I have just been with a brand that sells small drones through its own web shop. They want a palm-sized camera quadcopter, flown through video goggles, with four guarded 2-inch propellers. They expect to sell 20,000 a year. Their customers fly indoors and between trees, and crash often. The brand pays for returns, so the aircraft should survive a 1 m fall onto a hard floor, and a broken motor or guard should be changeable with hand tools and no soldering.

What they ask for:
- At most 120 g ready to fly, and 140 x 140 x 50 mm, to suit their carry case.
- A 7.4 V pack that gives 0.11 h of hover at 34 W. Full thrust of at least twice the weight. Use in air of up to 40 °C.
- The pack is changed by hand, without tools, and can't go in the wrong way round.
- The camera can be set anywhere from 20 to 45 degrees upward, gives a steady picture, and takes a 2 g lens filter.
- Set-up through USB-C with ordinary cables, whose plug bodies measure up to 12.35 x 6.5 mm.

The video equipment is fixed. The transmitter board is 30 x 30 x 6 mm, has 3 mm mounting holes on a 25.5 mm square and uses 5 W. Its camera is 12.4 mm wide, 16.5 mm high and 13.4 mm deep, and has no threads of its own.

The shop price should be about 300 euros with one pack. The video equipment takes a large share of that, so our own pieces have to be cheap in tooling and quick to assemble.

The maker moulds small plastic parts and produces circuit boards. It can't cut carbon fibre. Apart from edges and small spots, its moulds fill no section under 0.65 mm, and in polycarbonate none under 1 mm.

## Design

**What flying and falling ask for**

At the 120 g limit each rotor hovers at 0.12 x 9.81 / 4 = 0.29 N and must reach 0.59 N. The fall is harder on the structure. If the aircraft stops within 5 mm after 1 m, it sees 1000 / 5 = 200 g on average. A 37 g pack then pushes with 73 N, and a 4.6 g motor with its propeller pulls on its arm with 9 N.

**Propellers below the plate**

One flat plate carries everything. With the motors on top, the fast wash would strike the arms, which cover about 6 % of each disc. I hang the motors underneath, so the arms stand in the slower intake air. Thrust then also pushes each propeller onto its seat. The hubs end 6.5 mm above the ground.

The motors sit on a 61.5 mm square, which leaves room for a belly between the discs.

**Where a 30 mm board can go**

Stacking the electronics between plate and pack would add the 12.8 mm that the stack needs, for 57.3 mm in height. Even with the hubs on the ground that is 50.8 mm, over the limit of 50. So both boards hang in the belly.

Set square to the aircraft, boards on the given hole pattern would reach about 20 mm along the diagonals, and at the lower board's height the blade tips come within 18.1 mm of the centre. Turned by 45 degrees, their flat sides face the propellers at 15 mm at most and they fit. The flight board follows the same hole pattern. Both ride in silicone grommets on four long M2 screws. A 10 x 22 mm window in the plate lets air onto the video board.

**A low rim instead of a duct**

A duct up to the plate would add about 4 g (500 x 8.2 x 0.9 mm of nylon). It helps thrust only with a very small tip gap, which a flexible, swelling moulding can't hold. I use a rim 5.3 mm high. The blades clear the guard by 1.9 mm at the closest place, and a flat wall meets the rim about 6 mm before it meets a blade.

Rim, belly and feet are one nylon moulding. Its windows and vents open to the underside, and the flanks lean 3 degrees inside where the mould halves shut. The mould therefore needs no slides, which the price aim calls for.

**The plate**

Bought-in carbon of the same thickness would save about 2 g. The mass limit doesn't need that and the price aim speaks against it. Woven glass-epoxy, 2 mm thick, is routed on the maker's own board line. A nylon plate would have to be two to three times as thick for the same stiffness.

Each motor pad is held by a 4.0 mm arm and a 2.9 mm strut. The arm alone, with 9 N at 27.5 mm, sees 9 x 27.5 / 2.7 = 92 MPa. FR4 bears about 345 MPa along its threads but much less at 45 degrees to them, so the plates must be routed with their arms along the threads.

**Four direct drives**

The motors are bought 1103 outrunners of 14,000 rpm/V, each with two ball bearings, and need no reducer. I estimate 1.8 mN m at 23,000 rpm in hover. Full thrust comes at about 37,000 rpm, so it is (37/23)² = 2.6 times the hover thrust, or 0.69 N, for just under 5 mN m. At 0.68 mN m per ampere, 7.3 A gives 5.0 mN m. The motor is rated for 8 A and its plug for 9 A. As the torque is an estimate, the thrust test must also measure this current, and above 8 A the duty cap must drop. With the duty capped at 0.6, four motors and the video board draw 4 x 7.3 x 0.6 + 0.7 = 18 A, under the 30 A of fuse and connectors.

The propeller blades thin to 0.65 mm. Polycarbonate wouldn't fill that, so they are nylon. The hub presses onto the 1.5 mm shaft by three small ribs.

**A pack that slides in from the tail**

A strap is cheap, but it is slow to use and leaves soft cells exposed. I put two 600 mAh cells in a welded flame-retardant case, 19.4 mm wide, which slides into the canopy on two skids. Its front meets two shoulders while 0.3 mm still remains between plug and socket, so the connector takes no crash load. A keel under the tail enters a slot in the plate and blocks a reversed pack. A sprung catch on the canopy holds two hooks on the pack and is pressed down to free it.

There is no low-voltage cut-off, because it would drop the aircraft. The flight board warns the pilot instead. A pack left plugged in runs flat and may burn when recharged, so its charger refuses a pack with a cell below 3 V.

**A steady camera that still tilts**

Bolted to the plate, the camera would shake at rotor speed, 383 Hz in hover. I hang it in a cradle on three soft silicone balls. The pod should move about 0.4 mm at 10 g, which means a natural frequency near 80 Hz, so about a twentieth of the shake gets through.

As the camera has no threads, a holder and a bezel clamp its board between them. Two side screws hold the tilt, with stops at 15 and 50 degrees. The small mouldings are nylon. Side pins in their moulds form only the screw holes and, in the ring round the lens, a notch at each side for a clip-on filter.

**Leads, assembly and repair**

Three 26 AWG leads run under each arm to a keyed plug. Two 20 AWG leads carry the pack's current from a socket that looks down through the plate.

1. Long screws, motors, and the nose and tail standoffs go onto the plate, followed by the video board.
2. The camera pod buttons onto its dampers, and the canopy is screwed down with its boards inside.
3. The leads of camera and antenna are plugged into the video board. Then the flight board goes on from below and the rest is plugged in.
4. The side standoffs and the guard, held by four screws, close the belly. The propellers go on last.

A new guard takes four screws. A new motor takes the same four, one plug, three small screws and a propeller pressed on.

**Check against the brief**

- Mass: met, 108 g, or 110 g with the filter.
- Size: met, 125 x 125 x 44.5 mm, and about 127 mm long with the camera at 50 degrees. There the pod's chin stands 1.7 mm ahead of the rim and meets a wall first. This stays open: it leads the rim from about 36 degrees up, so the pod must move back or get a bumper.
- Guarded blades: met from the sides, with the clearances above. From above and below they stay open.
- Hover: to be tested. 34 W for 0.11 h takes 3.7 of the pack's 4.4 Wh.
- Thrust: to be tested, estimated at 2.5 times the weight with the filter on.
- 40 °C: to be tested. The flight board sheds an estimated 6 W and depends on the rotor wash. It may reach about 100 °C at full throttle and mustn't run long in still air. So it senses its own heat. Before take-off and once disarmed, it switches off motors and video unit at 100 °C, which it has to bear in flight anyway. The test must show that this comes in time.
- 1 m fall: to be tested. Nose first, shoulders 0.9 mm thick at their lower end would see about 40 MPa, close to what moist nylon bears. Ours are 1.3 mm thick there and see 40 x (0.9 / 1.3)² = 19 MPa. Tail first, the catch's lugs overlap the hooks by 1.6 mm at each side and bear with 73 / 3.2 = 23 MPa, where 0.8 mm would mean 45 MPa. The wider overlap bends both more. Lugs 1.8 mm deep would see about 80 MPa, so they are 2.9 mm deep and see 36.5 x 0.96 / 1.2 = 29 MPa. The hooks are 2.5 mm thick, on a foot 6.6 mm long, and see about 20 MPa. All this assumes an even stop. A springy one peaks at twice the force, with 58 MPa in the lugs and 38 MPa in the shoulders. Both must grow thicker unless such a stop is shown to take 10 mm.
- Pack change: met, by hand and one way round. The catch should free at about 5.5 N, but dry nylon may need 14 N, which is to be tested.
- Tilt: met, 15 to 50 degrees. Near the top the pod has only 0.74 mm to the canopy's brow.
- Steady picture, also with the filter: to be tested.
- Lens filter: met, for a clip with two claws. A plain ring round the lens would have nothing to hold one, so ours has a notch at each side, 3.6 mm wide, under a lip of up to 0.5 mm. The ring is 1.1 mm thick, which leaves 0.8 mm behind the notches. In the fall a 2 g filter pulls with 4 N, under 2 MPa on the lips.
- USB-C: to be tested. The window leaves 0.3 mm above the largest plug body and about 0.1 mm beside it at the tightest place. But the plug lies in the path of the front right propeller, whose blades have to be turned aside, and a body longer than 25 mm would meet the hub. A motor started then would strike plug and fingers, so the flight board blocks the motors while USB has voltage. The brand must say whether longer bodies have to fit.
- Repair without soldering: met for the guard, and for motors, as their spares come with the plug fitted.
- Thin sections: met for blades (0.65 mm), bezel (0.68 mm) and pack walls (1 mm). The guard's boot key has only 0.6 mm, and the pack's roof about 0.9 mm under its badge and thumb rest. The maker must accept these as small spots, or the key must grow to 0.65 mm and the two recesses be filled to 1 mm.
- Price: not costed, which must be done for 20,000 a year before release. The slide-free guard mould, the glass-epoxy plate and motors without encoders or current sensors serve it.

**Open points**

Not yet in the model that follows:

- A bumper for the camera pod, or a place further back.
- Thicker catch lugs and shoulders, unless a springy stop is shown to take 10 mm.
- Waiting for the maker: a thicker boot key and a pack roof without recesses, if their thin places aren't accepted.
- Waiting for the brand: a way for USB plug bodies over 25 mm, if such have to fit.

design.py (build123d, millimetres) builds the pieces and their assembly, and ends with product, the parts list, where each made piece names the folder of its shop programs. Its other words: bodies: what moves as one, the first standing still; joins: how the copies of a body hold; joints: a tree, each at 0 in the pose drawn; after: joints that move first; holds_by: the pair that keeps a setting, or hand, or load; stops: copies that meet at the end of a range; cables: drawn only; order: each copy with the way it comes from, and how far; show: about six seconds of the product at work; comes_out: pulls right out; limbs: a latch, tab or flap that bends as part of its piece; yearly: how many are made in a year; spec: the ratings, loads, sizes and flows of such a product; drives: what moves each axis; tools: tool points with their payload; balances: it walks, flies, swims or balances. Part 1 of 2:

FILE: design.py
"""Two-inch pusher quadcopter with a guard rim, a damped camera and a slide-in two-cell pack. The nose points to -y."""

import functools
import math

from build123d import *


UP = (Align.CENTER, Align.CENTER, Align.MIN)
DOWN = (Align.CENTER, Align.CENTER, Align.MAX)
DRAFT = 0.7  # degrees, on all mouldings
SLOPE = math.tan(math.radians(DRAFT))
SHUT_DRAFT = 3  # degrees, at a window's edge where the halves of a mould shut on each other
SHUT_SLOPE = math.tan(math.radians(SHUT_DRAFT))
WALL = 0.9

# Rotors: name, side in x, side in y, hand (1 turns anticlockwise seen from above), angle of the first blade
MOTOR_XY = 30.75
ROTORS = [("rear right rotor", -1, 1, -1, 200), ("front right rotor", -1, -1, 1, 176), ("front left rotor", 1, -1, -1, 10), ("rear left rotor", 1, 1, 1, 340)]

# Frame plate
FRAME_Z, FRAME_T = 21, 2
DECK_Z = FRAME_Z + FRAME_T
FRAME_NOTCH_Y, FRAME_TAIL_Y, TAB_X = -44.4, 44.6, 30.3
PAD_R, PAD_CORNER_R, FRAME_CORNER_R = 5.8, 2, 1.1
PRONG = [(9.3, FRAME_NOTCH_Y), (9.3, -57.8), (14.8, -57.8), (14.8, -52), (13, -49.5), (13, -42.1)]
STRUT_AT_PAD, ARM_AT_PAD, ARM_ROOT, TAB_TIP = (27.7, 34.85), (27.6, 26.4), (11.9, 10.7), (TAB_X, 3.6)
FRONT_WINDOW = [(11.8, -16.3), (27.3, -31.8), (11.8, -39.5)]
REAR_WINDOW = [(8.5, 13), (27.3, 31.8), (8.5, 41.2)]
LEAD_SLOT, LEAD_SLOT_Y = (14, 9), -27.8  # room for the power socket, and way for the plugs of camera, antenna and receiver
KEEL_SLOT, KEEL_SLOT_Y = 4, 39.6  # holds the pack's tail, and keeps out a pack that is the wrong way round
AIR_WINDOW = (10, 22)  # over the video board
M2, M2_CLEAR, M2_MOULDED, MOTOR_SCREW_CLEAR, CLIP_RELIEF = 2, 2.2, 2.4, 1.6, 3  # holes; the moulded ones allow for nylon's swelling
STANDOFF_X, STANDOFF_Y, STANDOFF_D, STANDOFF_L = 27.3, 35, 3.5, 12
STANDOFFS = [(STANDOFF_X, 0), (-STANDOFF_X, 0), (0, -STANDOFF_Y), (0, STANDOFF_Y)]
CANOPY_SCREWS = [(8.6, -37), (-8.6, -37)]
DAMPERS = [(12.1, -55), (-12.1, -55), (0, -40.9)]

# Guard. The rim's section: distance from the motor's axis across the flats, and height
RIM_Z, RIM_TOP, BEAD_Z = 7.5, 12.8, 11.3
RIM_OUTSIDE = [(29.4, RIM_Z), (30, 8.7), (30.6, 10.9), (31.75, BEAD_Z), (31.75, 12.5), (31.5, RIM_TOP)]
RIM_INSIDE = [(28.3, RIM_Z), (28.3, 8.2), (28.8, 8.6), (29.5, 11.2), (30.2, RIM_TOP)]
LOBE_PATH, LOBE_SKEW, LOBE_CORE = 30, 0.25, 26.5  # the slanted flats lie closer in; the corners' centres lie on the core octagon
WELL_R = 27.3  # the belly's hollow flanks, about each motor
WAIST_Z = 8  # where the belly is widest
WEB_END, BRIDGE_END, NOTCH_HALF, BLADE_HALF = 43.4, 50.6, 2.3, 2.3
WEB_SLOTS, BRIDGE_SLOT = (23.8, 28.5), 47.6  # their inner edges: under the side webs and the end webs; under the bridges
SIDE_BLADE = [(25.4, RIM_TOP - 1), (25.4, FRAME_Z), (TAB_X + 0.3, FRAME_Z), (TAB_X + 0.4, 24.4), (31.6, 24.4), (36.1, 18), (41.7, 13.6), (45.5, RIM_TOP), (45.5, RIM_TOP - 0.9)]
END_BLADE = [(31.4, RIM_TOP - 1), (31.4, FRAME_Z), (38, FRAME_Z), (38.6, 18.5), (42, 14), (46, RIM_TOP), (46, RIM_TOP - 0.9)]
PILLAR_X, PILLAR_Y = 25.7, 32.6
FLOOR_Z, BELLY_X, BELLY_Y = 3.3, 23.2, 24.2
TROUGH = [(7.2, 12.2), (12.8, FRAME_Z)]  # the cut-down of each flank: half width and height
LEG_L, LEG_HALF, SOLE_HALF, SOLE_Z, STUD = 6.8, 5.4, 3.9, 0.25, 0.8
USB_WINDOW, USB_WINDOW_Z = (-9.2, 8.5), 8.9
USB_PLUG, USB_PLUG_X, USB_PLAY = (12.35, 6.5), 14.7, 0.3  # the window is 1.2 larger where the overmould of a USB Type-C plug passes
VENTS, VENT_W, VENT_Z, VENT_IN = [-5.7, -1.2, 3.3, 7.8], 2.2, 6.3, 13.8
CHANNEL_HALF = 1.2  # the webs are cored from below
KEY_ROOT, KEY_TIP, KEY_HALF, KEY_SLIT, KEY_T = 6, 15, 1.6, 0.5, 0.6
BOOT_Y, BUTTON_H, KEY_POST_D, KEY_GAP, KEY_SWING = 13.2, 1.6, 1.4, 0.45, 4.8  # the swing takes up the gap and the button's stroke of 0.15

# Canopy
CANOPY_HALF, CANOPY_TOP, CANOPY_END, CANOPY_CHAMFER = 11, 41.6, 1.5, 1.4
CANOPY_NOSE, CANOPY_BROW, CANOPY_CREASE = (-58.4, 30.2), (-50, 37.9), -31
NOSE_HALF, EAR_CUT = 9.2, [(-47, 30.2), (-41, DECK_Z)]
RIDGE_IN, RIDGE_OUT, RIDGE_TIP, RIDGE_H = 4, 6.8, 4.9, 0.4
ROOF_SLOTS = [(0, -13, 10, 4), (7.9, -11.2, 12.6, 1.6), (-7.9, -11.2, 12.6, 1.6)]  # x, y, length, width
CHEEK_X, CHEEK_FRONT, CHEEK_END, CHEEK_TOP = 13.4, -8.4, 5, 42.2
WING_ROOT, WING_TIP = (13, 10, 2.6, 30.3), (TAB_X, 3.4, 2.2, 25.1)  # x, half width at the foot and at the top, height
WING_SEAT_Z, HEAD_POCKET, BOSS_D, BOSS_PILOT = 24.2, 3.9, 4, 1.6
CATCH_ROOT, CATCH_PAD, CATCH_KNEE, CATCH_END = (-1.5, 6.9), (4.9, 3.5), 3.4, 11.8  # y and half width; y
CATCH_TOP, CATCH_T, CATCH_LIP, CATCH_PRESS = 44.5, 1.6, 0.8, 8  # pressed down so many degrees, it lies on the pack
# A lug at each side of the catch stands behind a hook on the pack. Their faces are raked, so that a pull draws the catch shut
LUG_Y, LUG_Z, LUG_HALF, LUG_RAKE = 8.9, (42, 43.2), 5.25, math.tan(math.radians(10))
CATCH_LEAD_IN = (0.3, 0.8)  # across and along, at the rear corners of the catch and its lugs, which find their way between the hooks
HOOK_X, HOOK_FRONT, HOOK_TOP, HOOK_RAMP, HOOK_BITE, HOOK_PLAY = (3.65, 5.4, 8), 5.4, 43.6, (2.2, 0.8), 1, 0.2
HOOK_HEEL = 12  # the rear end of a hook's foot, which runs on beside the lug
GUIDES_Y, RAIL_X, RAIL_END = [(-23, -21), (3.3, 4.7)], 5.4, -1.2  # ribs at the pack's sides, and rails over it that join under the catch's root
ANTENNA_AT, ANTENNA_D, ANTENNA_L = (-7.9, -31.2, 40.2), 2.6, 8  # its tip, in a socket under the roof
SLOT_RIB, SLOT_PLAY, SHOULDER_X = 1, 0.1, 7  # ribs that hold a board upright; those behind the dock board stop the pack

# Camera pod. The camera's own frame: origin on the face, z along the line of sight
CAMERA_AT, CAMERA_TILT = (0, -56.7, 30.6), 35
CAMERA = Pos(CAMERA_AT) * Rot(90 - CAMERA_TILT, 0, 0)
BEZEL_HALF, BEZEL_TOP, BEZEL_FOOT, BEZEL_DEEP = 7, 8.2, -9.8, 4
RING_D, RING_BORE, RING_H, CHIN_HALF, CHIN_DEEP = 10.8, 8.6, 1.8, 3.7, 0.9
FILTER_NOTCH = (5.1, 3.6, 0.4, 1)  # at each side of the ring, for a clip-on filter: distance of its floor from the axis, width, foot and top
BEZEL_SCREWS = [(x, y) for x in (-5.4, 5.4) for y in (6.3, -7.6)]
BEZEL_SEAT, BOSS_Z, BEZEL_WALL = -1.1, -2, 0.68
PIVOT_Y, PIVOT_Z, PIVOT_LUG, PIVOT_PILOT, PIVOT_HEAD, KEY_HOLE = 3.5, -3.5, 2.8, 1.1, 2.5, 1.4  # a key reaches the pivot screws through the canopy
TILT_RANGE, TILT_STOP = (15, 50), (6.4, -49.5, -45.6)  # a rib inside each cheek ends the tilt: its inner face, front and back
PIVOT = (CAMERA * Pos(0, PIVOT_Y, PIVOT_Z)).position
CAMERA_W, CAMERA_H, CAMERA_L, LENS_D = 12.4, 16.5, 13.4, 8.2
SENSOR_Z, SENSOR_FOOT, COVER_HALF, COVER_Y = (-7.2, -5.2), -9, 5, (-6, 3.2)  # the camera's board, and the cover of its lead behind it
HOLDER_BACK, HOLDER_WALL, HOLDER_OPEN, HOLDER_PILOT, CAMERA_PLAY = -8, 0.7, (-6.2, 5), 1, 0.1  # between its bosses the holder has ledges behind the board
CAMERA_POSTS, POST_D, POST_NIP = [(5.2, PIVOT_Y), (5.2, -4.7)], 1.2, 0.03  # the bezel presses the board onto the ledges
CLAMP_GAP = 0.15  # the holder's bosses stand so far short of the bezel: the screws spring them forward, which keeps the board clamped
CRADLE_T, EAR_Z, EAR_T, EAR_R = 1.1, 27, 1.3, 2.7
CRADLE_CHEEK = [(-60.2, 23.4), (-51.5, 35.8), (-48.2, 35.8), (-42.4, EAR_Z + EAR_T), (-42.4, EAR_Z), (-46.5, EAR_Z - 0.4), (-53, 21.6), (-58, 21.6)]
CAMERA_LEAD_X, LEAD_NOTCH = -3.8, (2, 2)  # width and depth of the notch that lets the camera's lead dive under the cradle's bridge at low tilt
DAMPER_HOLE, DAMPER_BALL, DAMPER_FLANGE, DAMPER_LIP = 3.2, 6.1, 4.8, 0.9
DAMPER_BORE, DAMPER_HOLLOW = 2.2, 3.3

# Motor 1103, from its mounting face downward
MOTOR_PCD, MOTOR_BASE_T, BELL_D, SHAFT_D, SEAT_Z = 6.6, 1.8, 14, 1.5, -9.1
STATOR_D, STATOR_H, STATOR_Z, TEETH, POLES, AIR_GAP = 11, 3, -7, 9, 12, 0.2
TUBE_D, YOKE_T, YOKE_Z, CAP_Z, SHAFT_END = 5, 0.5, (-8.2, -3.2), (-8.7, -7.9), -14.1
BEARING_D, BEARING_W, BEARINGS_Z = 4, 2, (-2.5, STATOR_Z)  # 681X

# Propeller 2020, from the foot of its hub. Blade rows: radius, chord, angle of the chord, thickness
HUB_D, HUB_H = 6.8, 5.4
PROP_BORE, PROP_RIB, PROP_GRIP = 1.8, 0.35, 0.1  # three V ribs in the bore crush on the shaft: about 35 N and 25 mN m of grip, and 6 MPa in the hub
BLADE = [(2.2, 4.4, 42, 1), (5, 5.8, 36, 0.9), (8, 8, 28, 0.8), (12, 9.4, 24, 0.7), (16, 9.2, 21, 0.65), (20, 7.9, 19, 0.65), (23.5, 6.5, 17, 0.65), (24.7, 5.7, 17, 0.65), (25.3, 4.2, 17, 0.65)]
BLADE_Z, BLADE_CAMBER = 2.3, 0.04  # the tips are as thin as the mould fills
BLADE_FORM = [(0, 0.45), (0.1, 0.8), (0.3, 1), (0.7, 1), (0.92, 0.9), (1, 0.5)]  # from the trailing edge: shares of the chord and of the thickness

# Board stack, turned 45 degrees, on the 25.5 mm whoop pattern
STACK = Rot(0, 0, 45)
STACK_PITCH, BOARD_T, BOARD_HOLE = 25.5, 1, 3
STACK_R = STACK_PITCH / math.sqrt(2)
STACK_SCREWS = [(STACK_R, 0), (0, STACK_R), (-STACK_R, 0), (0, -STACK_R)]
GROMMET_D, GROMMET_LONG, GROMMET_SHORT, GROMMET_SQUEEZE = 4.2, 1.4, 0.9, 0.12  # lengths as fitted
NUT_H, SPACER_L = 1.6, 5.5  # a nut under the plate holds each long screw fast
VIDEO_SIDE, SHIELD_H, VIDEO_LINK_X = 30, 2.5, -11
VIDEO_Z = FRAME_Z - NUT_H - GROMMET_LONG - BOARD_T
FLIGHT_Z = VIDEO_Z - GROMMET_SHORT - SPACER_L - GROMMET_LONG - BOARD_T
FLIGHT_HALF, FLIGHT_EAR_R = 14.6, 2.7
NOTCH_Y, NOTCH_L, NOTCH_R = -3.4, 5.6, 0.7  # way for the video leads past the flight board's edge
USB_Y, USB_W, USB_H, USB_L, USB_MOUTH = 3.9, 8.94, 3.2, 7.35, (8.34, 2.56)  # USB Type-C receptacle
USB_WAY_TOP = FLIGHT_Z - USB_H / 2 + USB_PLUG[1] / 2 + USB_PLAY
SH_H, SH_L, SH_GRIP = 2.9, 4.25, 1.2  # JST SH, side entry: the socket's height and depth, and what stands out of its plug
LINK_AT, LINK_WAYS = (-10, -6.45), 6  # mouth of the video unit's socket
RADIO_AT, RADIO_WAYS = (6.3, -11.3), 4  # mouth of the receiver's socket
PHASE_X, PHASE_Y, PHASE_PITCH, PHASE_SOCKET, PHASE_GRIP = -13.9, 4.25, 2, (3.5, 7, 4.6), 0.9  # motor sockets, with their mouths at the board's edges
COAX_AT, COAX_H, COAX_TAIL = [(-10.5, -8.8), (-10.5, -5.9)], 1.25, 3  # U.FL sockets of camera and antenna, under the video board
PLUG_GRIP = 0.02  # a side
POWER_PADS = [(-9.2, -12.6), (-12.7, -8.6)]  # plus and minus

# Pack and dock
PACK_HALF, PACK_FRONT, PACK_END, PACK_TOP, PACK_CORNER = 9.7, -24.4, 49.5, 40.4, 1.2
PACK_WALL, LID_Z, SKID_X, SKID_W, TONGUE_H = 1, 24.4, 6.3, 1, 0.6
PACK_FILLET = PACK_WALL / 2  # in the case's inside corners
SEAM_Z = LID_Z + PACK_WALL
THUMB_HALF, THUMB_L, THUMB_DEEP = 4, 10, 0.15  # the thumb rest is as deep as the roof allows
CELL, CELL_FRONT = (16.5, 63, 6), -14.7
TABS_X, TAB_W, TAB_Z, TAB_T = (-4.5, 4.5), 3.5, (2.2, 5.3), 0.2  # a cell's plus and minus tab, where they lie on the pack board
CELL_PAD, PAD_T, PAD_INSET = (14, 10, 1), 3, 7.5  # width, length and corner. Two pads, squeezed to 2, press the cells to the roof and let them swell by a tenth
BLADES, BLADE_PITCH, CONTACT_Z, CONTACT_BODY = 4, 3, 28.7, (13, 5)  # keyed blade connector
DOCK_PLUG_L, PACK_SOCKET_L = 2, 5.5  # 0.3 stays between the two when the pack is home
PACK_BOARD, PACK_BOARD_Y = (16.6, 13), -17.2
DOCK_BOARD, DOCK_BOARD_Y, CAPACITOR_AT = (19.2, 14), -26, (0, 3.1)
POWER_SOCKET, POWER_GRIP, POWER_PINS_Y = (6.2, 7.4, 4.2), 3.5, -5  # on the dock board, for the flight board's two leads
RECEIVER, RECEIVER_Y, TAPE_T = (10, 10, 2.4), -36.5, 0.5
PACK_TRAVEL = 30
VOLTS, VIDEO_AMPS, RADIO_AMPS, BURST_AMPS = 7.4, 0.7, 0.06, 30
MOTOR_AMPS, MOTOR_DUTY = 7.3, 0.6  # in the winding at full throttle, and the share of the time that it comes from the pack
FULL_AMPS = len(ROTORS) * MOTOR_AMPS * MOTOR_DUTY + VIDEO_AMPS


def at(z, sketch):
    return Pos(0, 0, z) * sketch


def outline(points, radius=0):
    """A polygon; radius rounds all its corners, or each by a list."""
    area = sum(a[0] * b[1] - a[1] * b[0] for a, b in zip(points, points[1:] + points[:1]))
    radii = radius if isinstance(radius, list) else [radius] * len(points)
    with BuildSketch() as shape:
        Polygon(*(points if area > 0 else points[::-1]), align=None)
        for point, r in zip(points, radii):
            if r:
                fillet(shape.vertices().sort_by_distance((*point, 0))[0], r)
    return shape.sketch


def oblong(x0, x1, y0, y1, radius=0, less=0):
    x0, x1, y0, y1 = x0 + less, x1 - less, y0 + less, y1 - less
    return outline([(x0, y0), (x1, y0), (x1, y1), (x0, y1)], radius)


def tapered(sketch, z0, z1, draft=DRAFT):
    """A plan at z0, drawn out to z1 and narrowing on its way."""
    with BuildPart() as block:
        extrude(sketch, amount=abs(z1 - z0), taper=draft)
    return at(z0, block.part if z1 > z0 else block.part.mirror(Plane.XY))


def drafted(x0, x1, y0, y1, z0, z1, radius=0, draft=DRAFT):
    return tapered(oblong(x0, x1, y0, y1, radius), z0, z1, draft)


def leaning(x0, x1, y0, y1, foot, top, draft=SHUT_DRAFT):
    """A block of that plan at its top, which widens toward its foot."""
    return tapered(oblong(x0, x1, y0, y1, less=(foot - top) * math.tan(math.radians(draft))), foot, top, draft)


def peg(x, y, d, z0, z1):
    """A round of diameter d at z0, which narrows toward z1."""
    radii = d / 2, d / 2 - abs(z1 - z0) * SLOPE
    with BuildPart() as pin:
        with Locations((x, y, min(z0, z1))):
            Cone(*(radii if z1 > z0 else radii[::-1]), abs(z1 - z0), align=UP)
    return pin.part


def across_x(points, half):
    """A profile in y and z, drawn out to both sides."""
    with BuildPart() as bar:
        extrude(Plane.YZ * outline(points), amount=half, both=True)
    return bar.part


def across_y(points, half):
    """A profile in x and z, drawn out fore and aft."""
    with BuildPart() as bar:
        extrude(Plane.XZ * outline(points), amount=half, both=True)
    return bar.part


def both_sides(part):
    return [part, part.mirror(Plane.YZ)]


def polar(radius, angle, x=0, y=0):
    return x + radius * math.cos(math.radians(angle)), y + radius * math.sin(math.radians(angle))


def outward(sx, sy):
    return math.degrees(math.atan2(sy, sx))


MOTOR_SCREWS = [polar(MOTOR_PCD / 2, outward(sx, sy) + 120 * k, sx * MOTOR_XY, sy * MOTOR_XY) for _, sx, sy, _, _ in ROTORS for k in range(3)]
MOTORS = [(sx * MOTOR_XY, sy * MOTOR_XY) for _, sx, sy, _, _ in ROTORS]


# ---------------------------------------------------------------- frame plate

def make_frame_plate():
    pad = [polar(PAD_R, angle, MOTOR_XY, MOTOR_XY) for angle in (-75, -15, 45, 105)]
    quarter = [TAB_TIP, ARM_ROOT, ARM_AT_PAD, *pad, STRUT_AT_PAD]
    half = [*PRONG, *[(x, -y) for x, y in quarter[::-1]], *quarter, (8, FRAME_TAIL_Y), (KEEL_SLOT / 2, FRAME_TAIL_Y), (KEEL_SLOT / 2, KEEL_SLOT_Y)]
    radii = [PAD_CORNER_R if (x, abs(y)) in pad else FRAME_CORNER_R for x, y in half]
    with BuildPart() as plate:
        with BuildSketch():
            add(outline(half + [(-x, y) for x, y in half[::-1]], radii + radii[::-1]))
            for window in (FRONT_WINDOW, REAR_WINDOW):
                for side in (1, -1):
                    add(outline([(side * x, y) for x, y in window], [FRAME_CORNER_R, PAD_CORNER_R, FRAME_CORNER_R]), mode=Mode.SUBTRACT)
            with Locations((0, LEAD_SLOT_Y)):
                RectangleRounded(*LEAD_SLOT, PAD_CORNER_R, mode=Mode.SUBTRACT)
            RectangleRounded(*AIR_WINDOW, PAD_CORNER_R, mode=Mode.SUBTRACT)
        extrude(amount=FRAME_T)
        for d, places in FRAME_HOLES.items():
            with Locations(*places):
                Hole(d / 2)
    return plate.part


FRAME_HOLES = {MOTOR_SCREW_CLEAR: MOTOR_SCREWS, M2_CLEAR: STANDOFFS + CANOPY_SCREWS + STACK_SCREWS, CLIP_RELIEF: MOTORS, DAMPER_HOLE: DAMPERS}


# ---------------------------------------------------------------- guard

def lobe_corners(flat):
    """A lobe's octagon, that far across from the motor's axis, from the side web round to the nose or tail web."""
    half = (flat - LOBE_SKEW) * math.sqrt(2) - flat
    return [(half, -flat), (flat, -half), (flat, half), (half, flat), (-half, flat), (-flat, half)]


def lobe_rim():
    with BuildPart() as rim:
        with BuildLine() as path:
            FilletPolyline(*lobe_corners(LOBE_PATH), radius=LOBE_PATH - LOBE_CORE)
        start, heading = path.line @ 0, path.line % 0
        section = outline([(flat - LOBE_PATH, z) for flat, z in RIM_OUTSIDE + RIM_INSIDE[::-1]])
        sweep(Plane(start, x_dir=heading.cross(Vector(0, 0, 1)), z_dir=-heading) * section, path=path.line)
    return rim.part


def star(block, *wells):
    """What is left of a block between the four propeller wells; a well has its radius at the first height and narrows toward the second, by its draft."""
    with BuildPart() as body:
        add(block)
        for r, z0, z1, draft in wells:
            well = Pos(MOTOR_XY, MOTOR_XY) * tapered(outline([(-r, -r), (40, -r), (40, 40), (-r, 40)], [r, 0, 0, 0]), z0, z1, draft)
            add([Rot(0, 0, 90 * k) * well for k in range(4)], mode=Mode.SUBTRACT)
    return body.part


def flank(sx, sy):
    """Turns a shape that lies along +x onto a diagonal; its +y then points to the nose or the tail."""
    return lambda part: Rot(0, 0, outward(sx, sy)) * (part if sx * sy > 0 else part.mirror(Plane.XZ))


def flank_window(x0, y0, y1, top):
    """Through the front right flank, open to the underside; above the waist its edges lean."""
    with BuildPart() as window:
        add(drafted(x0, 22, y0, y1, -1, min(top, WAIST_Z)))
        if top > WAIST_Z:
            add(tapered(oblong(x0, 22, y0, y1, less=(WAIST_Z + 1) * SLOPE), WAIST_Z, top, SHUT_DRAFT))
    return flank(-1, -1)(window.part)


def usb_way(more, top):
    """The way of a USB-C plug."""
    half = USB_PLUG[0] / 2 + USB_PLAY + more
    return flank_window(USB_PLUG_X - more, -USB_Y - half, -USB_Y + half, top)


@functools.cache
def guard_room():
    """The inside of the belly and its legs, and the standoffs' sockets: all open to the top."""
    top, floor = FRAME_Z + 5, FLOOR_Z + WALL
    with BuildPart() as space:
        add(drafted(-BELLY_X + WALL - 0.15, BELLY_X - WALL + 0.15, -BELLY_Y + WALL, BELLY_Y - WALL, top, floor))
        add(drafted(-PILLAR_X + WALL + 0.3, PILLAR_X - WALL - 0.3, -PILLAR_Y + WALL, PILLAR_Y - WALL, top, RIM_Z + 1.1))
    with BuildPart() as room:
        inner, lean = WELL_R + WALL + 0.3, (USB_WAY_TOP - floor + 1) * (SHUT_SLOPE - SLOPE)
        add(star(space.part, (inner, floor - 1, top + 1, DRAFT), (inner + lean, floor - 1, top + 1, SHUT_DRAFT)))  # the flanks lean inside, up to the window's head
        for k in range(4):
            out = BELLY_Y if k % 2 else BELLY_X
            add(Rot(0, 0, 90 * k) * drafted(out - LEG_L + WALL + 0.2, out - WALL - 0.3, -SOLE_HALF + 0.8, SOLE_HALF - 0.8, floor + 0.5, SOLE_Z + WALL))
        add(usb_way(WALL, floor), mode=Mode.SUBTRACT)
        add(drafted(-POWER_SOCKET[1], POWER_SOCKET[1], DOCK_BOARD_Y - BOARD_T - POWER_SOCKET[2] - 0.4, DOCK_BOARD_Y - BOARD_T + 0.3, top, FRAME_Z - POWER_GRIP - 0.5))  # room for the power plug
        for x, y in STANDOFFS:
            add(peg(x, y, STANDOFF_D + 0.95, top, FRAME_Z - STANDOFF_L))
            add(Rot(0, 0, outward(x, y)) * Pos(math.hypot(x, y) + 0.2, 0) * drafted(-1.5, 1.5, -4, 4, top, RIM_TOP + 0.4))  # the standoff shows through the web
        add(drafted(-KEY_HALF - KEY_SLIT - 0.2, KEY_HALF + KEY_SLIT + 0.2, KEY_ROOT - 0.5, KEY_TIP + KEY_SLIT + 0.2, floor + 0.1, FLOOR_Z + KEY_T))
        add(peg(0, BOOT_Y, KEY_POST_D, FLOOR_Z, FLIGHT_Z - BUTTON_H - KEY_GAP), mode=Mode.SUBTRACT)
    return room.part


@functools.cache
def guard_openings():
    """Windows, vents and channels that are open to the underside."""
    cuts = [flank_window(VENT_IN + 0.5, *USB_WINDOW, USB_WINDOW_Z), usb_way(0, USB_WAY_TOP)]
    for sx, sy in ((1, -1), (1, 1), (-1, 1)):
        cuts += [flank(sx, sy)(drafted(VENT_IN, 21, t - VENT_W / 2, t + VENT_W / 2, FLOOR_Z - 1, VENT_Z)) for t in VENTS]
    slit = oblong(-KEY_HALF - KEY_SLIT, KEY_HALF + KEY_SLIT, KEY_ROOT, KEY_TIP + KEY_SLIT) - oblong(-KEY_HALF, KEY_HALF, 0, KEY_TIP)
    cuts.append(tapered(slit, FLOOR_Z - 0.1, FLOOR_Z + KEY_T + 0.05))
    for turn, blade, start in ((0, SIDE_BLADE, STANDOFF_X + 3.2), (90, END_BLADE, STANDOFF_Y + 3)):
        roof = [(x - 0.9, z - 0.9) for x, z in blade[-5:-2]]
        with BuildPart() as channel:
            add(drafted(start, WEB_END - 1.6, -CHANNEL_HALF, CHANNEL_HALF, RIM_Z - 1, FRAME_Z - 1.2))
            add(across_y([(20, 0), (20, roof[0][1]), *roof, (WEB_END, RIM_TOP - 1.4), (WEB_END, 0)], 5), mode=Mode.INTERSECT)
        cuts += [Rot(0, 0, turn + k) * channel.part for k in (0, 180)]
    return cuts


def leg(out):
    """A leg on +x, flush with the belly's end, with a bevelled and studded sole."""
    with BuildPart() as foot:
        add(drafted(out - LEG_L, out, -LEG_HALF, LEG_HALF, RIM_Z, SOLE_Z))
        add(tapered(oblong(out - LEG_L + 0.9, out - 0.7, -SOLE_HALF, SOLE_HALF, less=-8), SOLE_Z + 8, SOLE_Z, 45), mode=Mode.INTERSECT)
        with Locations((out - LEG_L / 2 + 0.1, 0)):
            with GridLocations(1.8, 1.9, 3, 4):
                Box(STUD, STUD, SOLE_Z, rotation=(0, 0, 45), align=UP)
    return foot.part


@functools.cache
def make_guard():
    wells = [(WELL_R + abs(z - WAIST_Z) * SLOPE, z, WAIST_Z, DRAFT) for z in (-1, 26)]
    rim = lobe_rim()
    notch = [(WEB_END + 0.2, RIM_Z), (WEB_END + NOTCH_HALF, BEAD_Z + 0.2), (WEB_END + NOTCH_HALF + 0.8, RIM_TOP)]  # the flat between two lobes
    webs = notch + [(-out, z) for out, z in notch[::-1]]
    with BuildPart() as core:
        add(across_x(webs, BRIDGE_END))
        add(across_y(webs, BRIDGE_END), mode=Mode.INTERSECT)
        add(drafted(-PILLAR_X, PILLAR_X, -PILLAR_Y, PILLAR_Y, RIM_TOP, FRAME_Z))
        add(drafted(-BELLY_X, BELLY_X, -BELLY_Y, BELLY_Y, RIM_Z, FLOOR_Z))
        for k in range(4):
            add(Rot(0, 0, 90 * k) * leg(BELLY_Y if k % 2 else BELLY_X))
    with BuildPart() as guard:
        add(star(core.part, *wells))
        for k in range(4):
            turn = Rot(0, 0, 90 * k)
            add(turn * Pos(MOTOR_XY, MOTOR_XY) * rim)
            # The web's blade, and the bridge over the notch between two lobes
            blade = across_y(END_BLADE if k % 2 else SIDE_BLADE, 5) & drafted(20, 50, -BLADE_HALF - 0.3, BLADE_HALF + 0.3, RIM_TOP - 2, 26, draft=2 * DRAFT)
            add(turn * blade)
            extrude(turn * at(BEAD_Z + 0.1, outline([(WEB_END - 0.8, 0), (BRIDGE_END, WEB_END - 0.8 - BRIDGE_END), (BRIDGE_END, BRIDGE_END - WEB_END + 0.8)])), amount=RIM_TOP - BEAD_Z - 0.1)
        for _, sx, sy, _, _ in ROTORS:
            (low, sill), (high, top) = TROUGH
            add(flank(sx, sy)(Pos(18, 0) * across_x([(-low, sill), (low, sill), (high, top), (high, top + 1), (-high, top + 1), (-high, top)], 5)), mode=Mode.SUBTRACT)
        add(guard_room(), mode=Mode.SUBTRACT)
        for cut in guard_openings():
            add(cut, mode=Mode.SUBTRACT)
        with Locations(*[(x, y, RIM_Z) for x, y in STANDOFFS]):
            Cylinder(M2_MOULDED / 2, 4, mode=Mode.SUBTRACT)
        extrude(at(FLOOR_Z, oblong(-4.5, 4.5, -4, 4, 1.5)), amount=0.15, mode=Mode.SUBTRACT)  # badge recess
        for k in range(4):  # shallow slots under each web and each bridge
            turn, inner = Rot(0, 0, 90 * k), WEB_SLOTS[k % 2]
            extrude(turn * at(RIM_Z, oblong(inner, inner + 1, -1.3, 1.3)), amount=0.25, mode=Mode.SUBTRACT)
            extrude(turn * at(BEAD_Z + 0.1, oblong(BRIDGE_SLOT, BRIDGE_SLOT + 1.4, -1.7, 1.7)), amount=0.25, mode=Mode.SUBTRACT)
    return guard.part


# ---------------------------------------------------------------- canopy

def hull(inset):
    """The canopy's faceted body, or with inset the room inside it."""
    (nose_y, nose_z), (brow_y, brow_z) = CANOPY_NOSE, CANOPY_BROW
    rake = (brow_z - nose_z) / (brow_y - nose_y)
    foot, end = DECK_Z - (1 if inset else 0), CANOPY_END + (1 if inset else 0)
    profile = [(nose_y - (nose_z - foot) / rake + inset * 1.45, foot), (brow_y + inset * 0.55, brow_z - inset * 0.92), (CANOPY_CREASE + inset * 0.1, CANOPY_TOP - inset), (end, CANOPY_TOP - inset), (end, foot)]
    half = CANOPY_HALF - inset
    with BuildPart() as body:
        add(across_x(profile, 20))
        add(drafted(-half, half, -80, 20, foot, 50), mode=Mode.INTERSECT)
        shoulders = [e for e in body.edges() if abs(e.center().X) > half - 1 and e.center().Z > foot + 1 and e.center().Y < end - 1]
        chamfer(shoulders, CANOPY_CHAMFER - inset * 0.6)
    return body.part


def wing(inset):
    (x0, foot0, top0, z0), (x1, foot1, top1, z1) = WING_ROOT, WING_TIP

    def section(x):
        f = (x - x0) / (x1 - x0)
        foot, top, z = foot0 + f * (foot1 - foot0) - inset * 1.3, top0 + f * (top1 - top0) - inset * 0.4, z0 + f * (z1 - z0) - inset
        return Plane.YZ.offset(x) * outline([(-foot, DECK_Z), (foot, DECK_Z), (top, z), (-top, z)])

    with BuildPart() as body:
        loft([section(x) for x in ((CHEEK_X, STANDOFF_X - 3) if inset else (CANOPY_HALF - 0.5, x1))], ruled=True)
    return body.part


def catch_path(less=0):
    """The catch's upper side in y and z."""
    return [(CATCH_ROOT[0], CANOPY_TOP + CATCH_LIP - less * 1.1), (CATCH_KNEE + less * 0.25, CATCH_TOP - less), (CATCH_END, CATCH_TOP - less)]


def catch_plan(profile, half=CATCH_PAD[1]):
    """A profile in y and z, as wide as the catch or its lugs."""
    across, along = CATCH_LEAD_IN
    plan = [CATCH_ROOT[::-1], (half, CATCH_PAD[0]), (half, CATCH_END - along), (half - across, CATCH_END)]
    with BuildPart() as body:
        add(across_x(profile, 10))
        extrude(outline(plan + [(-x, y) for x, y in plan[::-1]]), amount=CATCH_TOP + 1, mode=Mode.INTERSECT)
    return body.part


def pack_guide(y0, y1, top):
    """An upright rib beside the pack, with a lead-in from the tail."""
    face = PACK_HALF + SLOT_PLAY - (top - SEAM_Z) * SLOPE
    return tapered(outline([(face, y0), (face, y1 - 0.6), (face + 0.6, y1), (face + 2, y1), (face + 2, y0)]), top, DECK_Z)


def tunnel_mouth():
    """Where the pack enters between the cheeks; it is wider at the deck than under the roof"""
    half = CANOPY_HALF - WALL + 0.1
    return leaning(-half, half, CHEEK_END - WALL - 0.5, CATCH_END + 2, DECK_Z - 1, CANOPY_TOP - WALL)


@functools.cache
def canopy_room():
    """All that the underside of the canopy leaves free."""
    with BuildPart() as room:
        add(hull(WALL))
        add(both_sides(drafted(CANOPY_HALF - WALL - 0.5, CHEEK_X - WALL, CHEEK_FRONT + WALL + 0.4, CHEEK_END - WALL, DECK_Z - 1, CANOPY_TOP - WALL - 0.6)))
        add(both_sides(wing(WALL)))
        add(tunnel_mouth())
        (nose_y, nose_z), (knee, heel) = CANOPY_NOSE, EAR_CUT
        add(across_x([(-75, DECK_Z - 1), (-75, nose_z), knee, heel, (heel[0], DECK_Z - 1)], CANOPY_HALF + 2))
        add(drafted(-NOSE_HALF - 0.2, NOSE_HALF + 0.2, -75, CANOPY_BROW[0] + 0.7, DECK_Z - 1, CANOPY_TOP - 1))
        add(catch_plan([(CATCH_ROOT[0] + 1.7, DECK_Z - 1), (CATCH_ROOT[0] + 2, CANOPY_TOP + 0.6), *catch_path(CATCH_T / 2)[1:], (CATCH_END, DECK_Z - 1)]))
    return room.part


@functools.cache
def make_canopy():
    brow_y, brow_z = CANOPY_BROW
    with BuildPart() as ridge:
        extrude(at(DECK_Z, outline([(RIDGE_IN, brow_y), (RIDGE_TIP, brow_y), (RIDGE_OUT, CANOPY_CREASE), (RIDGE_OUT, CATCH_ROOT[0]), (RIDGE_IN, CATCH_ROOT[0])])), amount=25)
        add(across_x([(brow_y, brow_z - 0.4), (brow_y, brow_z + RIDGE_H), (CANOPY_CREASE, CANOPY_TOP + RIDGE_H), (0, CANOPY_TOP + RIDGE_H), (0, CANOPY_TOP - 0.4), (CANOPY_CREASE, CANOPY_TOP - 0.4)], 10), mode=Mode.INTERSECT)
    with BuildPart() as catch:
        add(catch_plan(catch_path() + catch_path(CATCH_T)[::-1]))
        low, high = LUG_Z
        add(catch_plan([(LUG_Y, high), (LUG_Y + (high - low) * LUG_RAKE, low), (CATCH_END - 1.1, low), (CATCH_END, low + 0.3), (CATCH_END, high - 0.5), (CATCH_END - 0.9, high)], LUG_HALF))
        add(catch_plan([(LUG_Y + 0.2, high - 0.6), (CATCH_END, high - 0.6), (CATCH_END, high), (LUG_Y + 0.2, high)]))
        with Locations((0, 5.8, CATCH_TOP), (0, 8.4, CATCH_TOP)):
            Box(6, 1.1, 0.3, mode=Mode.SUBTRACT)  # finger grip
    with BuildPart() as cheek:
        inner = CANOPY_HALF - WALL - 0.15
        add(tapered(outline([(inner, CHEEK_FRONT - 1.5), (CHEEK_X, CHEEK_FRONT), (CHEEK_X, CHEEK_END), (inner, CHEEK_END)]), DECK_Z, CHEEK_TOP))
        add(drafted(0, CANOPY_HALF - WALL + 0.3, -20, 20, DECK_Z - 1, CHEEK_TOP + 1), mode=Mode.SUBTRACT)
    roof = CANOPY_TOP - WALL + 0.3
    with BuildPart() as fittings:
        for x, y in CANOPY_SCREWS:
            add(peg(x, y, BOSS_D + 0.3, roof, DECK_Z))
        slot_front = DOCK_BOARD_Y - BOARD_T - SLOT_PLAY
        add(both_sides(drafted(DOCK_BOARD[0] / 2 - 1.4, CANOPY_HALF + 1, slot_front - SLOT_RIB - 0.3, slot_front, roof, DECK_Z)))
        add(both_sides(drafted(SHOULDER_X, CANOPY_HALF + 1, DOCK_BOARD_Y + SLOT_PLAY, PACK_FRONT + (roof - SEAM_Z) * SLOPE - 0.01, roof, DECK_Z)))
        add(both_sides(pack_guide(*GUIDES_Y[0], roof)))
        rail = lambda front, half: across_x([(front, roof), (front, PACK_TOP + SLOT_PLAY), (RAIL_END, PACK_TOP + SLOT_PLAY), (RAIL_END + 1.4, roof - 0.3), (RAIL_END + 1.4, roof)], half)
        add(both_sides(Pos(RAIL_X, 0) * rail(PACK_FRONT + 1, SLOT_RIB / 2)) + [rail(CHEEK_FRONT + 1, RAIL_X)])
        add(both_sides(drafted(DOCK_BOARD[0] / 2 - 1.3, CANOPY_HALF + 1, DOCK_BOARD_Y - BOARD_T - 0.5, DOCK_BOARD_Y + 0.5, roof, DECK_Z + DOCK_BOARD[1] + 0.3)))
        add(peg(*ANTENNA_AT[:2], ANTENNA_D + 2 * WALL, roof, ANTENNA_AT[2] - ANTENNA_L / 2))
        add(hull(WALL / 2), mode=Mode.INTERSECT)
    with BuildPart() as canopy:
        add(hull(0))
        add(both_sides(cheek.part) + both_sides(wing(0)) + both_sides(ridge.part))
        add(canopy_room(), mode=Mode.SUBTRACT)
        add(fittings.part)
        add(both_sides(pack_guide(*GUIDES_Y[1], CANOPY_TOP - WALL)))
        add(catch.part)
        with BuildSketch(Plane.XY.offset(CANOPY_TOP - 2)):
            for x, y, length, width in ROOF_SLOTS:
                with Locations((x, y)):
                    RectangleRounded(width, length, width * 0.35)
        extrude(amount=3, mode=Mode.SUBTRACT)
        for x, y in CANOPY_SCREWS:
            add(peg(x, y, BOSS_PILOT + 0.1, DECK_Z, DECK_Z + 8), mode=Mode.SUBTRACT)
        with Locations(*[(x, y, WING_SEAT_Z) for x, y in STANDOFFS[:2]]):
            Cylinder(M2_MOULDED / 2, 4, mode=Mode.SUBTRACT)
            Cylinder(HEAD_POCKET / 2, 4, align=UP, mode=Mode.SUBTRACT)
        add(peg(*ANTENNA_AT[:2], ANTENNA_D + 0.4, ANTENNA_AT[2] - ANTENNA_L, ANTENNA_AT[2]), mode=Mode.SUBTRACT)
        with Locations(PIVOT):
            Cylinder(KEY_HOLE / 2, 2 * CHEEK_X, rotation=(0, 90, 0), mode=Mode.SUBTRACT)
    return canopy.part


# ---------------------------------------------------------------- camera pod

def bezel_plan(less):
    """A notch in the chin, and the same in the brow."""
    half, foot, top = BEZEL_HALF - less, BEZEL_FOOT + less, BEZEL_TOP - less
    wide, narrow = CHIN_HALF + 0.3 + less * 0.6, CHIN_HALF - 0.3 + less * 0.6
    side = [(narrow, foot + CHIN_DEEP), (wide, foot), (half, foot), (half, top), (wide, top), (narrow, top - CHIN_DEEP)]
    corner = max(0.8 - less, 0.2)
    return outline(side + [(-x, y) for x, y in side[::-1]], [0, 0, corner, corner, 0, 0] * 2)


def holder_bosses(foot, top, more=0):
    """The holder's four screw bosses, or with more the room for them in the bezel."""
    inner, outer = LENS_D / 2 + 2 * CAMERA_PLAY - more, BEZEL_HALF - 0.05 + 4 * more
    ends = (BEZEL_FOOT + BEZEL_WALL + CAMERA_PLAY, HOLDER_OPEN[0] - CAMERA_PLAY), (HOLDER_OPEN[1] + CAMERA_PLAY, BEZEL_TOP - BEZEL_WALL - CAMERA_PLAY)
    return [boss for y0, y1 in ends for boss in both_sides(drafted(inner, outer, y0 - more, y1 + more, foot, top))]


@functools.cache
def bezel_room():
    with BuildPart() as room:
        add(tapered(bezel_plan(BEZEL_WALL), -BEZEL_DEEP - 1, -0.8))
        for x, y in BEZEL_SCREWS:
            with Locations((x * 1.06, y + (1.2 if y > 0 else 0), BOSS_Z)):
                Box(4.4, 5.6 if y > 0 else 7.2, 3, align=UP, mode=Mode.SUBTRACT)
        add(holder_bosses(-BEZEL_DEEP - 0.5, BOSS_Z, CAMERA_PLAY))
    return room.part


@functools.cache
def make_camera_bezel():
    with BuildPart() as bezel:
        add(tapered(bezel_plan(0), -BEZEL_DEEP, 0))
        with BuildSketch(Plane.XZ):
            with BuildLine():
                RadiusArc((BEZEL_HALF - 0.3, 0), (RING_D / 2, RING_H - 0.3), 2.5)
                Polyline((RING_D / 2, RING_H - 0.3), (RING_D / 2 - 0.3, RING_H), (0, RING_H), (0, 0), (BEZEL_HALF - 0.3, 0))
            make_face()
        revolve(axis=Axis.Z)
        add(bezel_room(), mode=Mode.SUBTRACT)
        # Two ribs at each side end in posts on the camera's board; the upper is the lug for the pivot screw
        for (x, y), wide in zip(CAMERA_POSTS, (PIVOT_LUG + 0.1, POST_D + 0.2)):
            add(both_sides(drafted(LENS_D / 2 + CAMERA_PLAY, BEZEL_HALF - 0.2, y - wide / 2, y + wide / 2, -0.4, -BEZEL_DEEP)))
            add(both_sides(peg(x, y, POST_D, -BEZEL_DEEP, SENSOR_Z[1] - POST_NIP)))
        add(both_sides(drafted(LENS_D / 2 + 0.15, BEZEL_HALF, PIVOT_Y - PIVOT_LUG / 2, PIVOT_Y + PIVOT_LUG / 2, -BEZEL_DEEP, SENSOR_Z[1] + 0.2)))
        Cylinder(RING_BORE / 2, 6, mode=Mode.SUBTRACT)
        floor, across, low, high = FILTER_NOTCH
        with Locations((floor + 2, 0, low), (-floor - 2, 0, low)):
            Box(4, across, high - low, align=UP, mode=Mode.SUBTRACT)
        for x, y in BEZEL_SCREWS:
            with Locations((x, y, BEZEL_SEAT)):
                Cylinder(0.65, 4, mode=Mode.SUBTRACT)
            with BuildSketch(Plane.XY.offset(BEZEL_SEAT)):
                with Locations((x, y + (0.9 if y < 0 else 0))):
                    RectangleRounded(2, 3.8 if y < 0 else 2, 0.4 if y < 0 else 0.9)
            extrude(amount=3, mode=Mode.SUBTRACT)
        with Locations((0, PIVOT_Y, PIVOT_Z)):
            Cylinder(PIVOT_PILOT / 2, 2 * BEZEL_HALF + 2, rotation=(0, 90, 0), mode=Mode.SUBTRACT)
    return bezel.part


def holder_windows():
    """What is open from behind, under the bosses."""
    half, top = CAMERA_W / 2 + CAMERA_PLAY, SENSOR_Z[1] + CAMERA_PLAY
    return [drafted(-half, half, y0, y1, HOLDER_BACK - 0.1, top) for y0, y1 in ((BEZEL_FOOT - 1, HOLDER_OPEN[0]), (HOLDER_OPEN[1], SENSOR_FOOT + CAMERA_H + CAMERA_PLAY))]


@functools.cache
def make_camera_holder():
    """A frame open at its foot: the camera slides in between the four bosses and the two ledges"""
    half, (low, high), front = CAMERA_W / 2 + CAMERA_PLAY, HOLDER_OPEN, -BEZEL_DEEP - CLAMP_GAP
    (back, face), head = SENSOR_Z, SENSOR_FOOT + CAMERA_H + CAMERA_PLAY
    with BuildPart() as holder:
        add(drafted(-BEZEL_HALF, BEZEL_HALF, SENSOR_FOOT - 0.1, head + HOLDER_WALL, HOLDER_BACK, front, 0.6))
        add(drafted(-half, half, low - CAMERA_PLAY, high + CAMERA_PLAY, front, back), mode=Mode.SUBTRACT)
        add(drafted(-COVER_HALF - 0.2, COVER_HALF + 0.2, low - CAMERA_PLAY, high + CAMERA_PLAY, back + 0.1, HOLDER_BACK - 0.1), mode=Mode.SUBTRACT)
        add(drafted(-LENS_D / 2 - 0.2, LENS_D / 2 + 0.2, BEZEL_FOOT - 1, head, front, face), mode=Mode.SUBTRACT)
        add(drafted(-10, 10, PIVOT_Y - PIVOT_LUG / 2 - 0.2, high + CAMERA_PLAY, front, face), mode=Mode.SUBTRACT)  # room for the bezel's pivot lugs
        add(holder_windows(), mode=Mode.SUBTRACT)
        add(holder_bosses(front, BOSS_Z - CLAMP_GAP))
        for x, y in BEZEL_SCREWS:
            add(peg(x, y, HOLDER_PILOT + 0.04, BOSS_Z, face), mode=Mode.SUBTRACT)
    return holder.part


PIVOT_SEATS = [Pos(PIVOT) * Rot(0, side * 90, 0) * Pos(0, 0, BEZEL_HALF + CRADLE_T + 0.05) for side in (1, -1)]


def pivot_hole():
    """Countersunk from z = 0, so that no head takes from the pod's 1 mm of travel."""
    bore, head = MOTOR_SCREW_CLEAR / 2, PIVOT_HEAD / 2
    with BuildPart() as hole:
        with BuildSketch(Plane.XZ):
            add(outline([(0, -CRADLE_T - 0.4), (bore, -CRADLE_T - 0.4), (bore, bore - head), (head + 0.2, 0.2), (head + 0.2, 30), (0, 30)]))
        revolve(axis=Axis.Z)
    return hole.part

@functools.cache
def make_camera_cradle():
    inner, (front, _, rear) = BEZEL_HALF, DAMPERS
    waist = EAR_Z + EAR_T / 2
    with BuildPart() as cheek:
        add(across_x(CRADLE_CHEEK, 10))
        ends = [(z, abs(z - waist) * SLOPE) for z in (20, waist, 38)]
        add(across_y([(inner + less, z) for z, less in ends] + [(inner + CRADLE_T + 0.1 - less, z) for z, less in ends[::-1]], 70), mode=Mode.INTERSECT)
    with BuildPart() as stop:
        x, y0, y1 = TILT_STOP
        add(drafted(x, inner + 0.5, y0, y1, waist, 33))
        with Locations(*[Pos(PIVOT) * Rot(90 - tilt, 0, 0) * Pos(0, 0, HOLDER_BACK - PIVOT_Z) for tilt in TILT_RANGE]):
            Box(20, 20, 10, align=UP, mode=Mode.SUBTRACT)  # the holder's back, at each end of the tilt
    with BuildPart() as cradle:
        with BuildSketch(Plane.XY.offset(EAR_Z)):
            ear = [(inner + 0.5, front[1] - 1.2), (front[0], front[1] - EAR_R - 0.6), (front[0] + EAR_R, front[1] - EAR_R / 2), (front[0] + EAR_R, front[1] + EAR_R * 0.8), (inner + 0.5, front[1] + 7.5)]
            for side in (1, -1):
                add(outline([(side * x, y) for x, y in ear], [0, 0.6, 1, 1.5, 0]))
            bridge = [(inner + 0.5, rear[1] - EAR_R - 0.2), (inner + 0.5, rear[1] - 1), (2, rear[1] + EAR_R)]
            add(outline(bridge + [(-x, y) for x, y in bridge[::-1]]))
            wide, deep = LEAD_NOTCH
            with Locations((CAMERA_LEAD_X, bridge[0][1])):
                SlotOverall(2 * deep, wide, rotation=90, mode=Mode.SUBTRACT)
            with Locations(*DAMPERS):
                Circle(DAMPER_HOLE / 2, mode=Mode.SUBTRACT)
        extrude(amount=EAR_T)
        add(both_sides(cheek.part) + both_sides(stop.part))
        add([seat * pivot_hole() for seat in PIVOT_SEATS], mode=Mode.SUBTRACT)
    return cradle.part


def damper_hollow():
    """The bore, which bulges inside the ball by as much as strips off its pin."""
    high, bore = EAR_Z - DECK_Z, DAMPER_BORE / 2
    top = high + EAR_T + DAMPER_LIP
    with BuildPart() as hollow:
        with BuildSketch(Plane.XZ):
            with BuildLine():
                Polyline((bore, high - 0.3), (bore, top), (0, top), (0, -30), (bore, -30), (bore, 0.3))
                ThreePointArc((bore, 0.3), (DAMPER_HOLLOW / 2, high / 2), (bore, high - 0.3))
            make_face()
        revolve(axis=Axis.Z)
    return hollow.part


@functools.cache
def make_damper():
    """Hollow ball of 25 Shore A with a neck and a flange at each end; z = 0 lies on the frame plate."""
    high, neck, flange = EAR_Z - DECK_Z, DAMPER_HOLE / 2, DAMPER_FLANGE / 2
    foot, top = -FRAME_T - DAMPER_LIP, high + EAR_T + DAMPER_LIP
    with BuildPart() as damper:
        with BuildSketch(Plane.XZ):
            with BuildLine():
                Polyline((2.1, 0), (neck, 0), (neck, -FRAME_T), (flange, -FRAME_T), (flange, foot + 0.4), (flange - 0.5, foot), (0, foot), (0, top),
                         (flange - 0.5, top), (flange, top - 0.4), (flange, high + EAR_T), (neck, high + EAR_T), (neck, high), (2.1, high))
                ThreePointArc((2.1, high), (DAMPER_BALL / 2, high / 2), (2.1, 0))
            make_face()
        revolve(axis=Axis.Z)
        add(damper_hollow(), mode=Mode.SUBTRACT)
        add(across_y([(1.2, top - 0.3), (1.9, top - 0.3), (2.3, top + 0.5), (1.8, top + 0.8)], 0.35))  # stubs of the two pull tails
        add(across_y([(-1.2, foot + 0.3), (-2, foot + 0.3), (-2.9, foot - 0.4), (-2.5, foot - 0.8), (-1.2, foot - 0.2)], 0.5))
    return damper.part


def make_camera():
    back, (rear, face) = RING_H - 0.2 - CAMERA_L, SENSOR_Z
    with BuildPart() as camera:
        extrude(at(rear, oblong(-CAMERA_W / 2, CAMERA_W / 2, SENSOR_FOOT, SENSOR_FOOT + CAMERA_H, 0.6)), amount=face - rear)  # sensor board
        extrude(at(back, oblong(-COVER_HALF, COVER_HALF, *COVER_Y, 0.8)), amount=rear - back)  # cover of the lead's plug
        with Locations((0, 0, face)):
            Box(LENS_D, LENS_D, 1, align=UP)
            Cylinder(LENS_D / 2, RING_H - 0.6 - face, align=UP)
        with Locations((0, 0, RING_H - 0.6)):
            Cone(2.6, LENS_D / 2 - 0.5, 0.9, align=DOWN, mode=Mode.SUBTRACT)
    return camera.part


def make_camera_lens():
    with BuildPart() as lens:
        with BuildSketch(Plane.XZ):
            with BuildLine():
                Polyline((0, RING_H - 0.2), (0, RING_H - 1.5), (2.5, RING_H - 1.5), (2.5, RING_H - 1.1))
                RadiusArc((2.5, RING_H - 1.1), (0, RING_H - 0.2), -4)
            make_face()
        revolve(axis=Axis.Z)
    return lens.part


# ---------------------------------------------------------------- motor

def ring(outer, inner, z0, z1):
    with BuildPart() as tube:
        with BuildSketch(Plane.XY.offset(z0)):
            Circle(outer / 2)
            Circle(inner / 2, mode=Mode.SUBTRACT)
        extrude(amount=z1 - z0)
    return tube.part


def make_motor_base():
    with BuildPart() as base:
        with BuildSketch():
            Circle(3.4)
            with PolarLocations(MOTOR_PCD / 2, 3):
                Circle(1.5)
                Circle(0.7, mode=Mode.SUBTRACT)
        extrude(amount=-MOTOR_BASE_T)
        Cylinder(TUBE_D / 2, -STATOR_Z, align=DOWN)
        Hole(BEARING_D / 2 - 0.4)
        Cylinder(BEARING_D / 2, -BEARINGS_Z[0], align=DOWN, mode=Mode.SUBTRACT)
        with Locations((0, 0, BEARINGS_Z[1])):
            Cylinder(BEARING_D / 2, BEARING_W, align=UP, mode=Mode.SUBTRACT)
    return base.part


def make_motor_stator():
    with BuildPart() as stator:
        with BuildSketch(Plane.XY.offset(STATOR_Z)):
            Circle(STATOR_D / 2)
            Circle(STATOR_D / 2 - 0.45, mode=Mode.SUBTRACT)
            with PolarLocations(STATOR_D / 2, TEETH, 180 / TEETH):
                Rectangle(1.6, 0.8, mode=Mode.SUBTRACT)
            with PolarLocations(4, TEETH):
                Rectangle(2.5, 0.9)
            Circle(3)
            Circle(TUBE_D / 2, mode=Mode.SUBTRACT)
        extrude(amount=STATOR_H)
    return stator.part


def make_motor_winding():
    middle = STATOR_Z + STATOR_H / 2
    with BuildPart() as coil:
        with BuildSketch(Plane.YZ.offset(3.1)):
            with Locations((0, middle + 0.3)):
                RectangleRounded(2.1, STATOR_H + 2, 0.8)
            with Locations((0, middle)):
                Rectangle(0.9, STATOR_H, mode=Mode.SUBTRACT)
        extrude(amount=1.8)
    with BuildPart() as winding:
        with PolarLocations(0, TEETH):
            add(coil.part)
        add(ring(7, 5.6, middle + 2, middle + 2.5))  # links between the coils
    return winding.part


def make_motor_bearing():
    with BuildPart() as bearing:
        add(ring(BEARING_D, SHAFT_D, 0, BEARING_W))
        for z in (0, BEARING_W - 0.15):
            add(ring(3.3, 2.2, z, z + 0.15), mode=Mode.SUBTRACT)  # shields
    return bearing.part


def make_motor_cap():
    foot, top = CAP_Z
    with BuildPart() as cap:
        add(ring(BELL_D, SHAFT_D, foot, YOKE_Z[0]))
        chamfer(cap.edges().group_by(Axis.Z)[0].sort_by(SortBy.LENGTH)[-1], 0.35)
        add(ring(BELL_D - 2 * YOKE_T, SHAFT_D, YOKE_Z[0], top))
        add(ring(4.6, SHAFT_D, SEAT_Z, top + 0.4))
        add(ring(2.2, SHAFT_D, top, STATOR_Z))
        for k in range(6):
            window = [polar(r, 60 * k + a) for r, a in ((3, -16), (6, -22), (6, 22), (3, 16))]
            extrude(at(foot, outline(window, 0.5)), amount=top - foot, mode=Mode.SUBTRACT)
    return cap.part


def make_motor_yoke():
    return ring(BELL_D, BELL_D - 2 * YOKE_T, *YOKE_Z)


def make_motor_magnet():
    inner, outer = STATOR_D / 2 + AIR_GAP, BELL_D / 2 - YOKE_T
    with BuildPart() as magnet:
        with BuildSketch(Plane.XZ):
            with Locations(((inner + outer) / 2, STATOR_Z + STATOR_H / 2)):
                Rectangle(outer - inner, STATOR_H + 0.4)
        revolve(axis=Axis.Z, revolution_arc=0.8 * 360 / POLES)
    return magnet.part


def make_motor_shaft():
    with BuildPart() as shaft:
        with Locations((0, 0, SHAFT_END)):
            Cylinder(SHAFT_D / 2, 0.4 - SHAFT_END, align=UP)
        chamfer(shaft.edges().filter_by(GeomType.CIRCLE), 0.15)
        add(ring(2, 1.1, -0.3, -0.05), mode=Mode.SUBTRACT)
    return shaft.part


def make_motor_washer():
    return ring(2.2, SHAFT_D, -0.5, -0.3)


def make_motor_clip():
    with BuildPart() as clip:
        add(ring(2.7, 1.1, -0.3, -0.05))
        with Locations((1, 0)):
            Box(2, 0.9, 2, mode=Mode.SUBTRACT)
    return clip.part


# ---------------------------------------------------------------- propellers

def blade_point(chord, angle, share, lift=0):
    """A point in y and z, so far over the camber line at that share of the chord, for the anticlockwise hand."""
    y, z = polar((share - 0.5) * chord, angle, 0, BLADE_Z)
    return y, z + (4 * BLADE_CAMBER * chord * share * (1 - share) + lift) / math.cos(math.radians(angle))


def blade_section(radius, chord, angle, thick):
    """Thin and cambered."""
    above, below = ([blade_point(chord, angle, share, side * full * thick / 2) for share, full in BLADE_FORM] for side in (1, -1))
    with BuildSketch(Plane.YZ.offset(radius)) as section:
        with BuildLine():
            Spline(*above)
            Line(above[-1], below[-1])
            Spline(*below[::-1])
            Line(below[0], above[0])
        make_face()
    return section.sketch


@functools.cache
def make_propeller_anticlockwise():
    crest = (SHAFT_D - PROP_GRIP) / 2
    with BuildPart() as blade:
        loft([blade_section(*row) for row in BLADE])
    with BuildPart() as propeller:
        add(peg(0, 0, HUB_D, 0, HUB_H))
        with PolarLocations(0, 3):
            add(blade.part)
        with BuildSketch():
            Circle(PROP_BORE / 2)
            with PolarLocations(crest + PROP_RIB, 3):
                RegularPolygon(PROP_RIB, 4, mode=Mode.SUBTRACT)
        extrude(amount=HUB_H, mode=Mode.SUBTRACT)
        with Locations((0, 0, HUB_H)):
            Cone(crest - 0.1, PROP_BORE / 2 + 0.2, 0.7, align=DOWN, mode=Mode.SUBTRACT)  # lead-in for the 1.5 mm shaft
    return propeller.part


def make_propeller_clockwise():
    with BuildPart() as propeller:
        add(mirror(make_propeller_anticlockwise(), Plane.XZ, mode=Mode.PRIVATE))
    return propeller.part


# ---------------------------------------------------------------- board stack

def make_flight_board():
    with BuildPart() as board:
        with BuildSketch() as plan:
            Rectangle(2 * FLIGHT_HALF, 2 * FLIGHT_HALF)
            with GridLocations(STACK_PITCH, STACK_PITCH, 2, 2):
                Circle(FLIGHT_EAR_R)
            fillet([v for v in plan.vertices() if abs(max(abs(v.X), abs(v.Y)) - FLIGHT_HALF) < 0.01 and min(abs(v.X), abs(v.Y)) < STACK_PITCH / 2], 1)
            with GridLocations(STACK_PITCH, STACK_PITCH, 2, 2):
                Circle(BOARD_HOLE / 2, mode=Mode.SUBTRACT)
            with Locations((-FLIGHT_HALF, NOTCH_Y)):
                SlotOverall(NOTCH_L, 2 * NOTCH_R, rotation=90, mode=Mode.SUBTRACT)
        extrude(amount=BOARD_T)
    return board.part


def make_video_board():
    with BuildPart() as board:
        with BuildSketch():
            RectangleRounded(VIDEO_SIDE, VIDEO_SIDE, (VIDEO_SIDE - STACK_PITCH) / 2)
            with GridLocations(STACK_PITCH, STACK_PITCH, 2, 2):
                Circle(BOARD_HOLE / 2, mode=Mode.SUBTRACT)
        extrude(amount=BOARD_T)
    return board.part


def make_video_shield():
    with BuildPart() as shield:
        extrude(oblong(-6.4, 10.4, -10.4, 10.4, 1), amount=SHIELD_H)
        chamfer(shield.edges().group_by(Axis.Z)[-1], 0.3)
    return shield.part
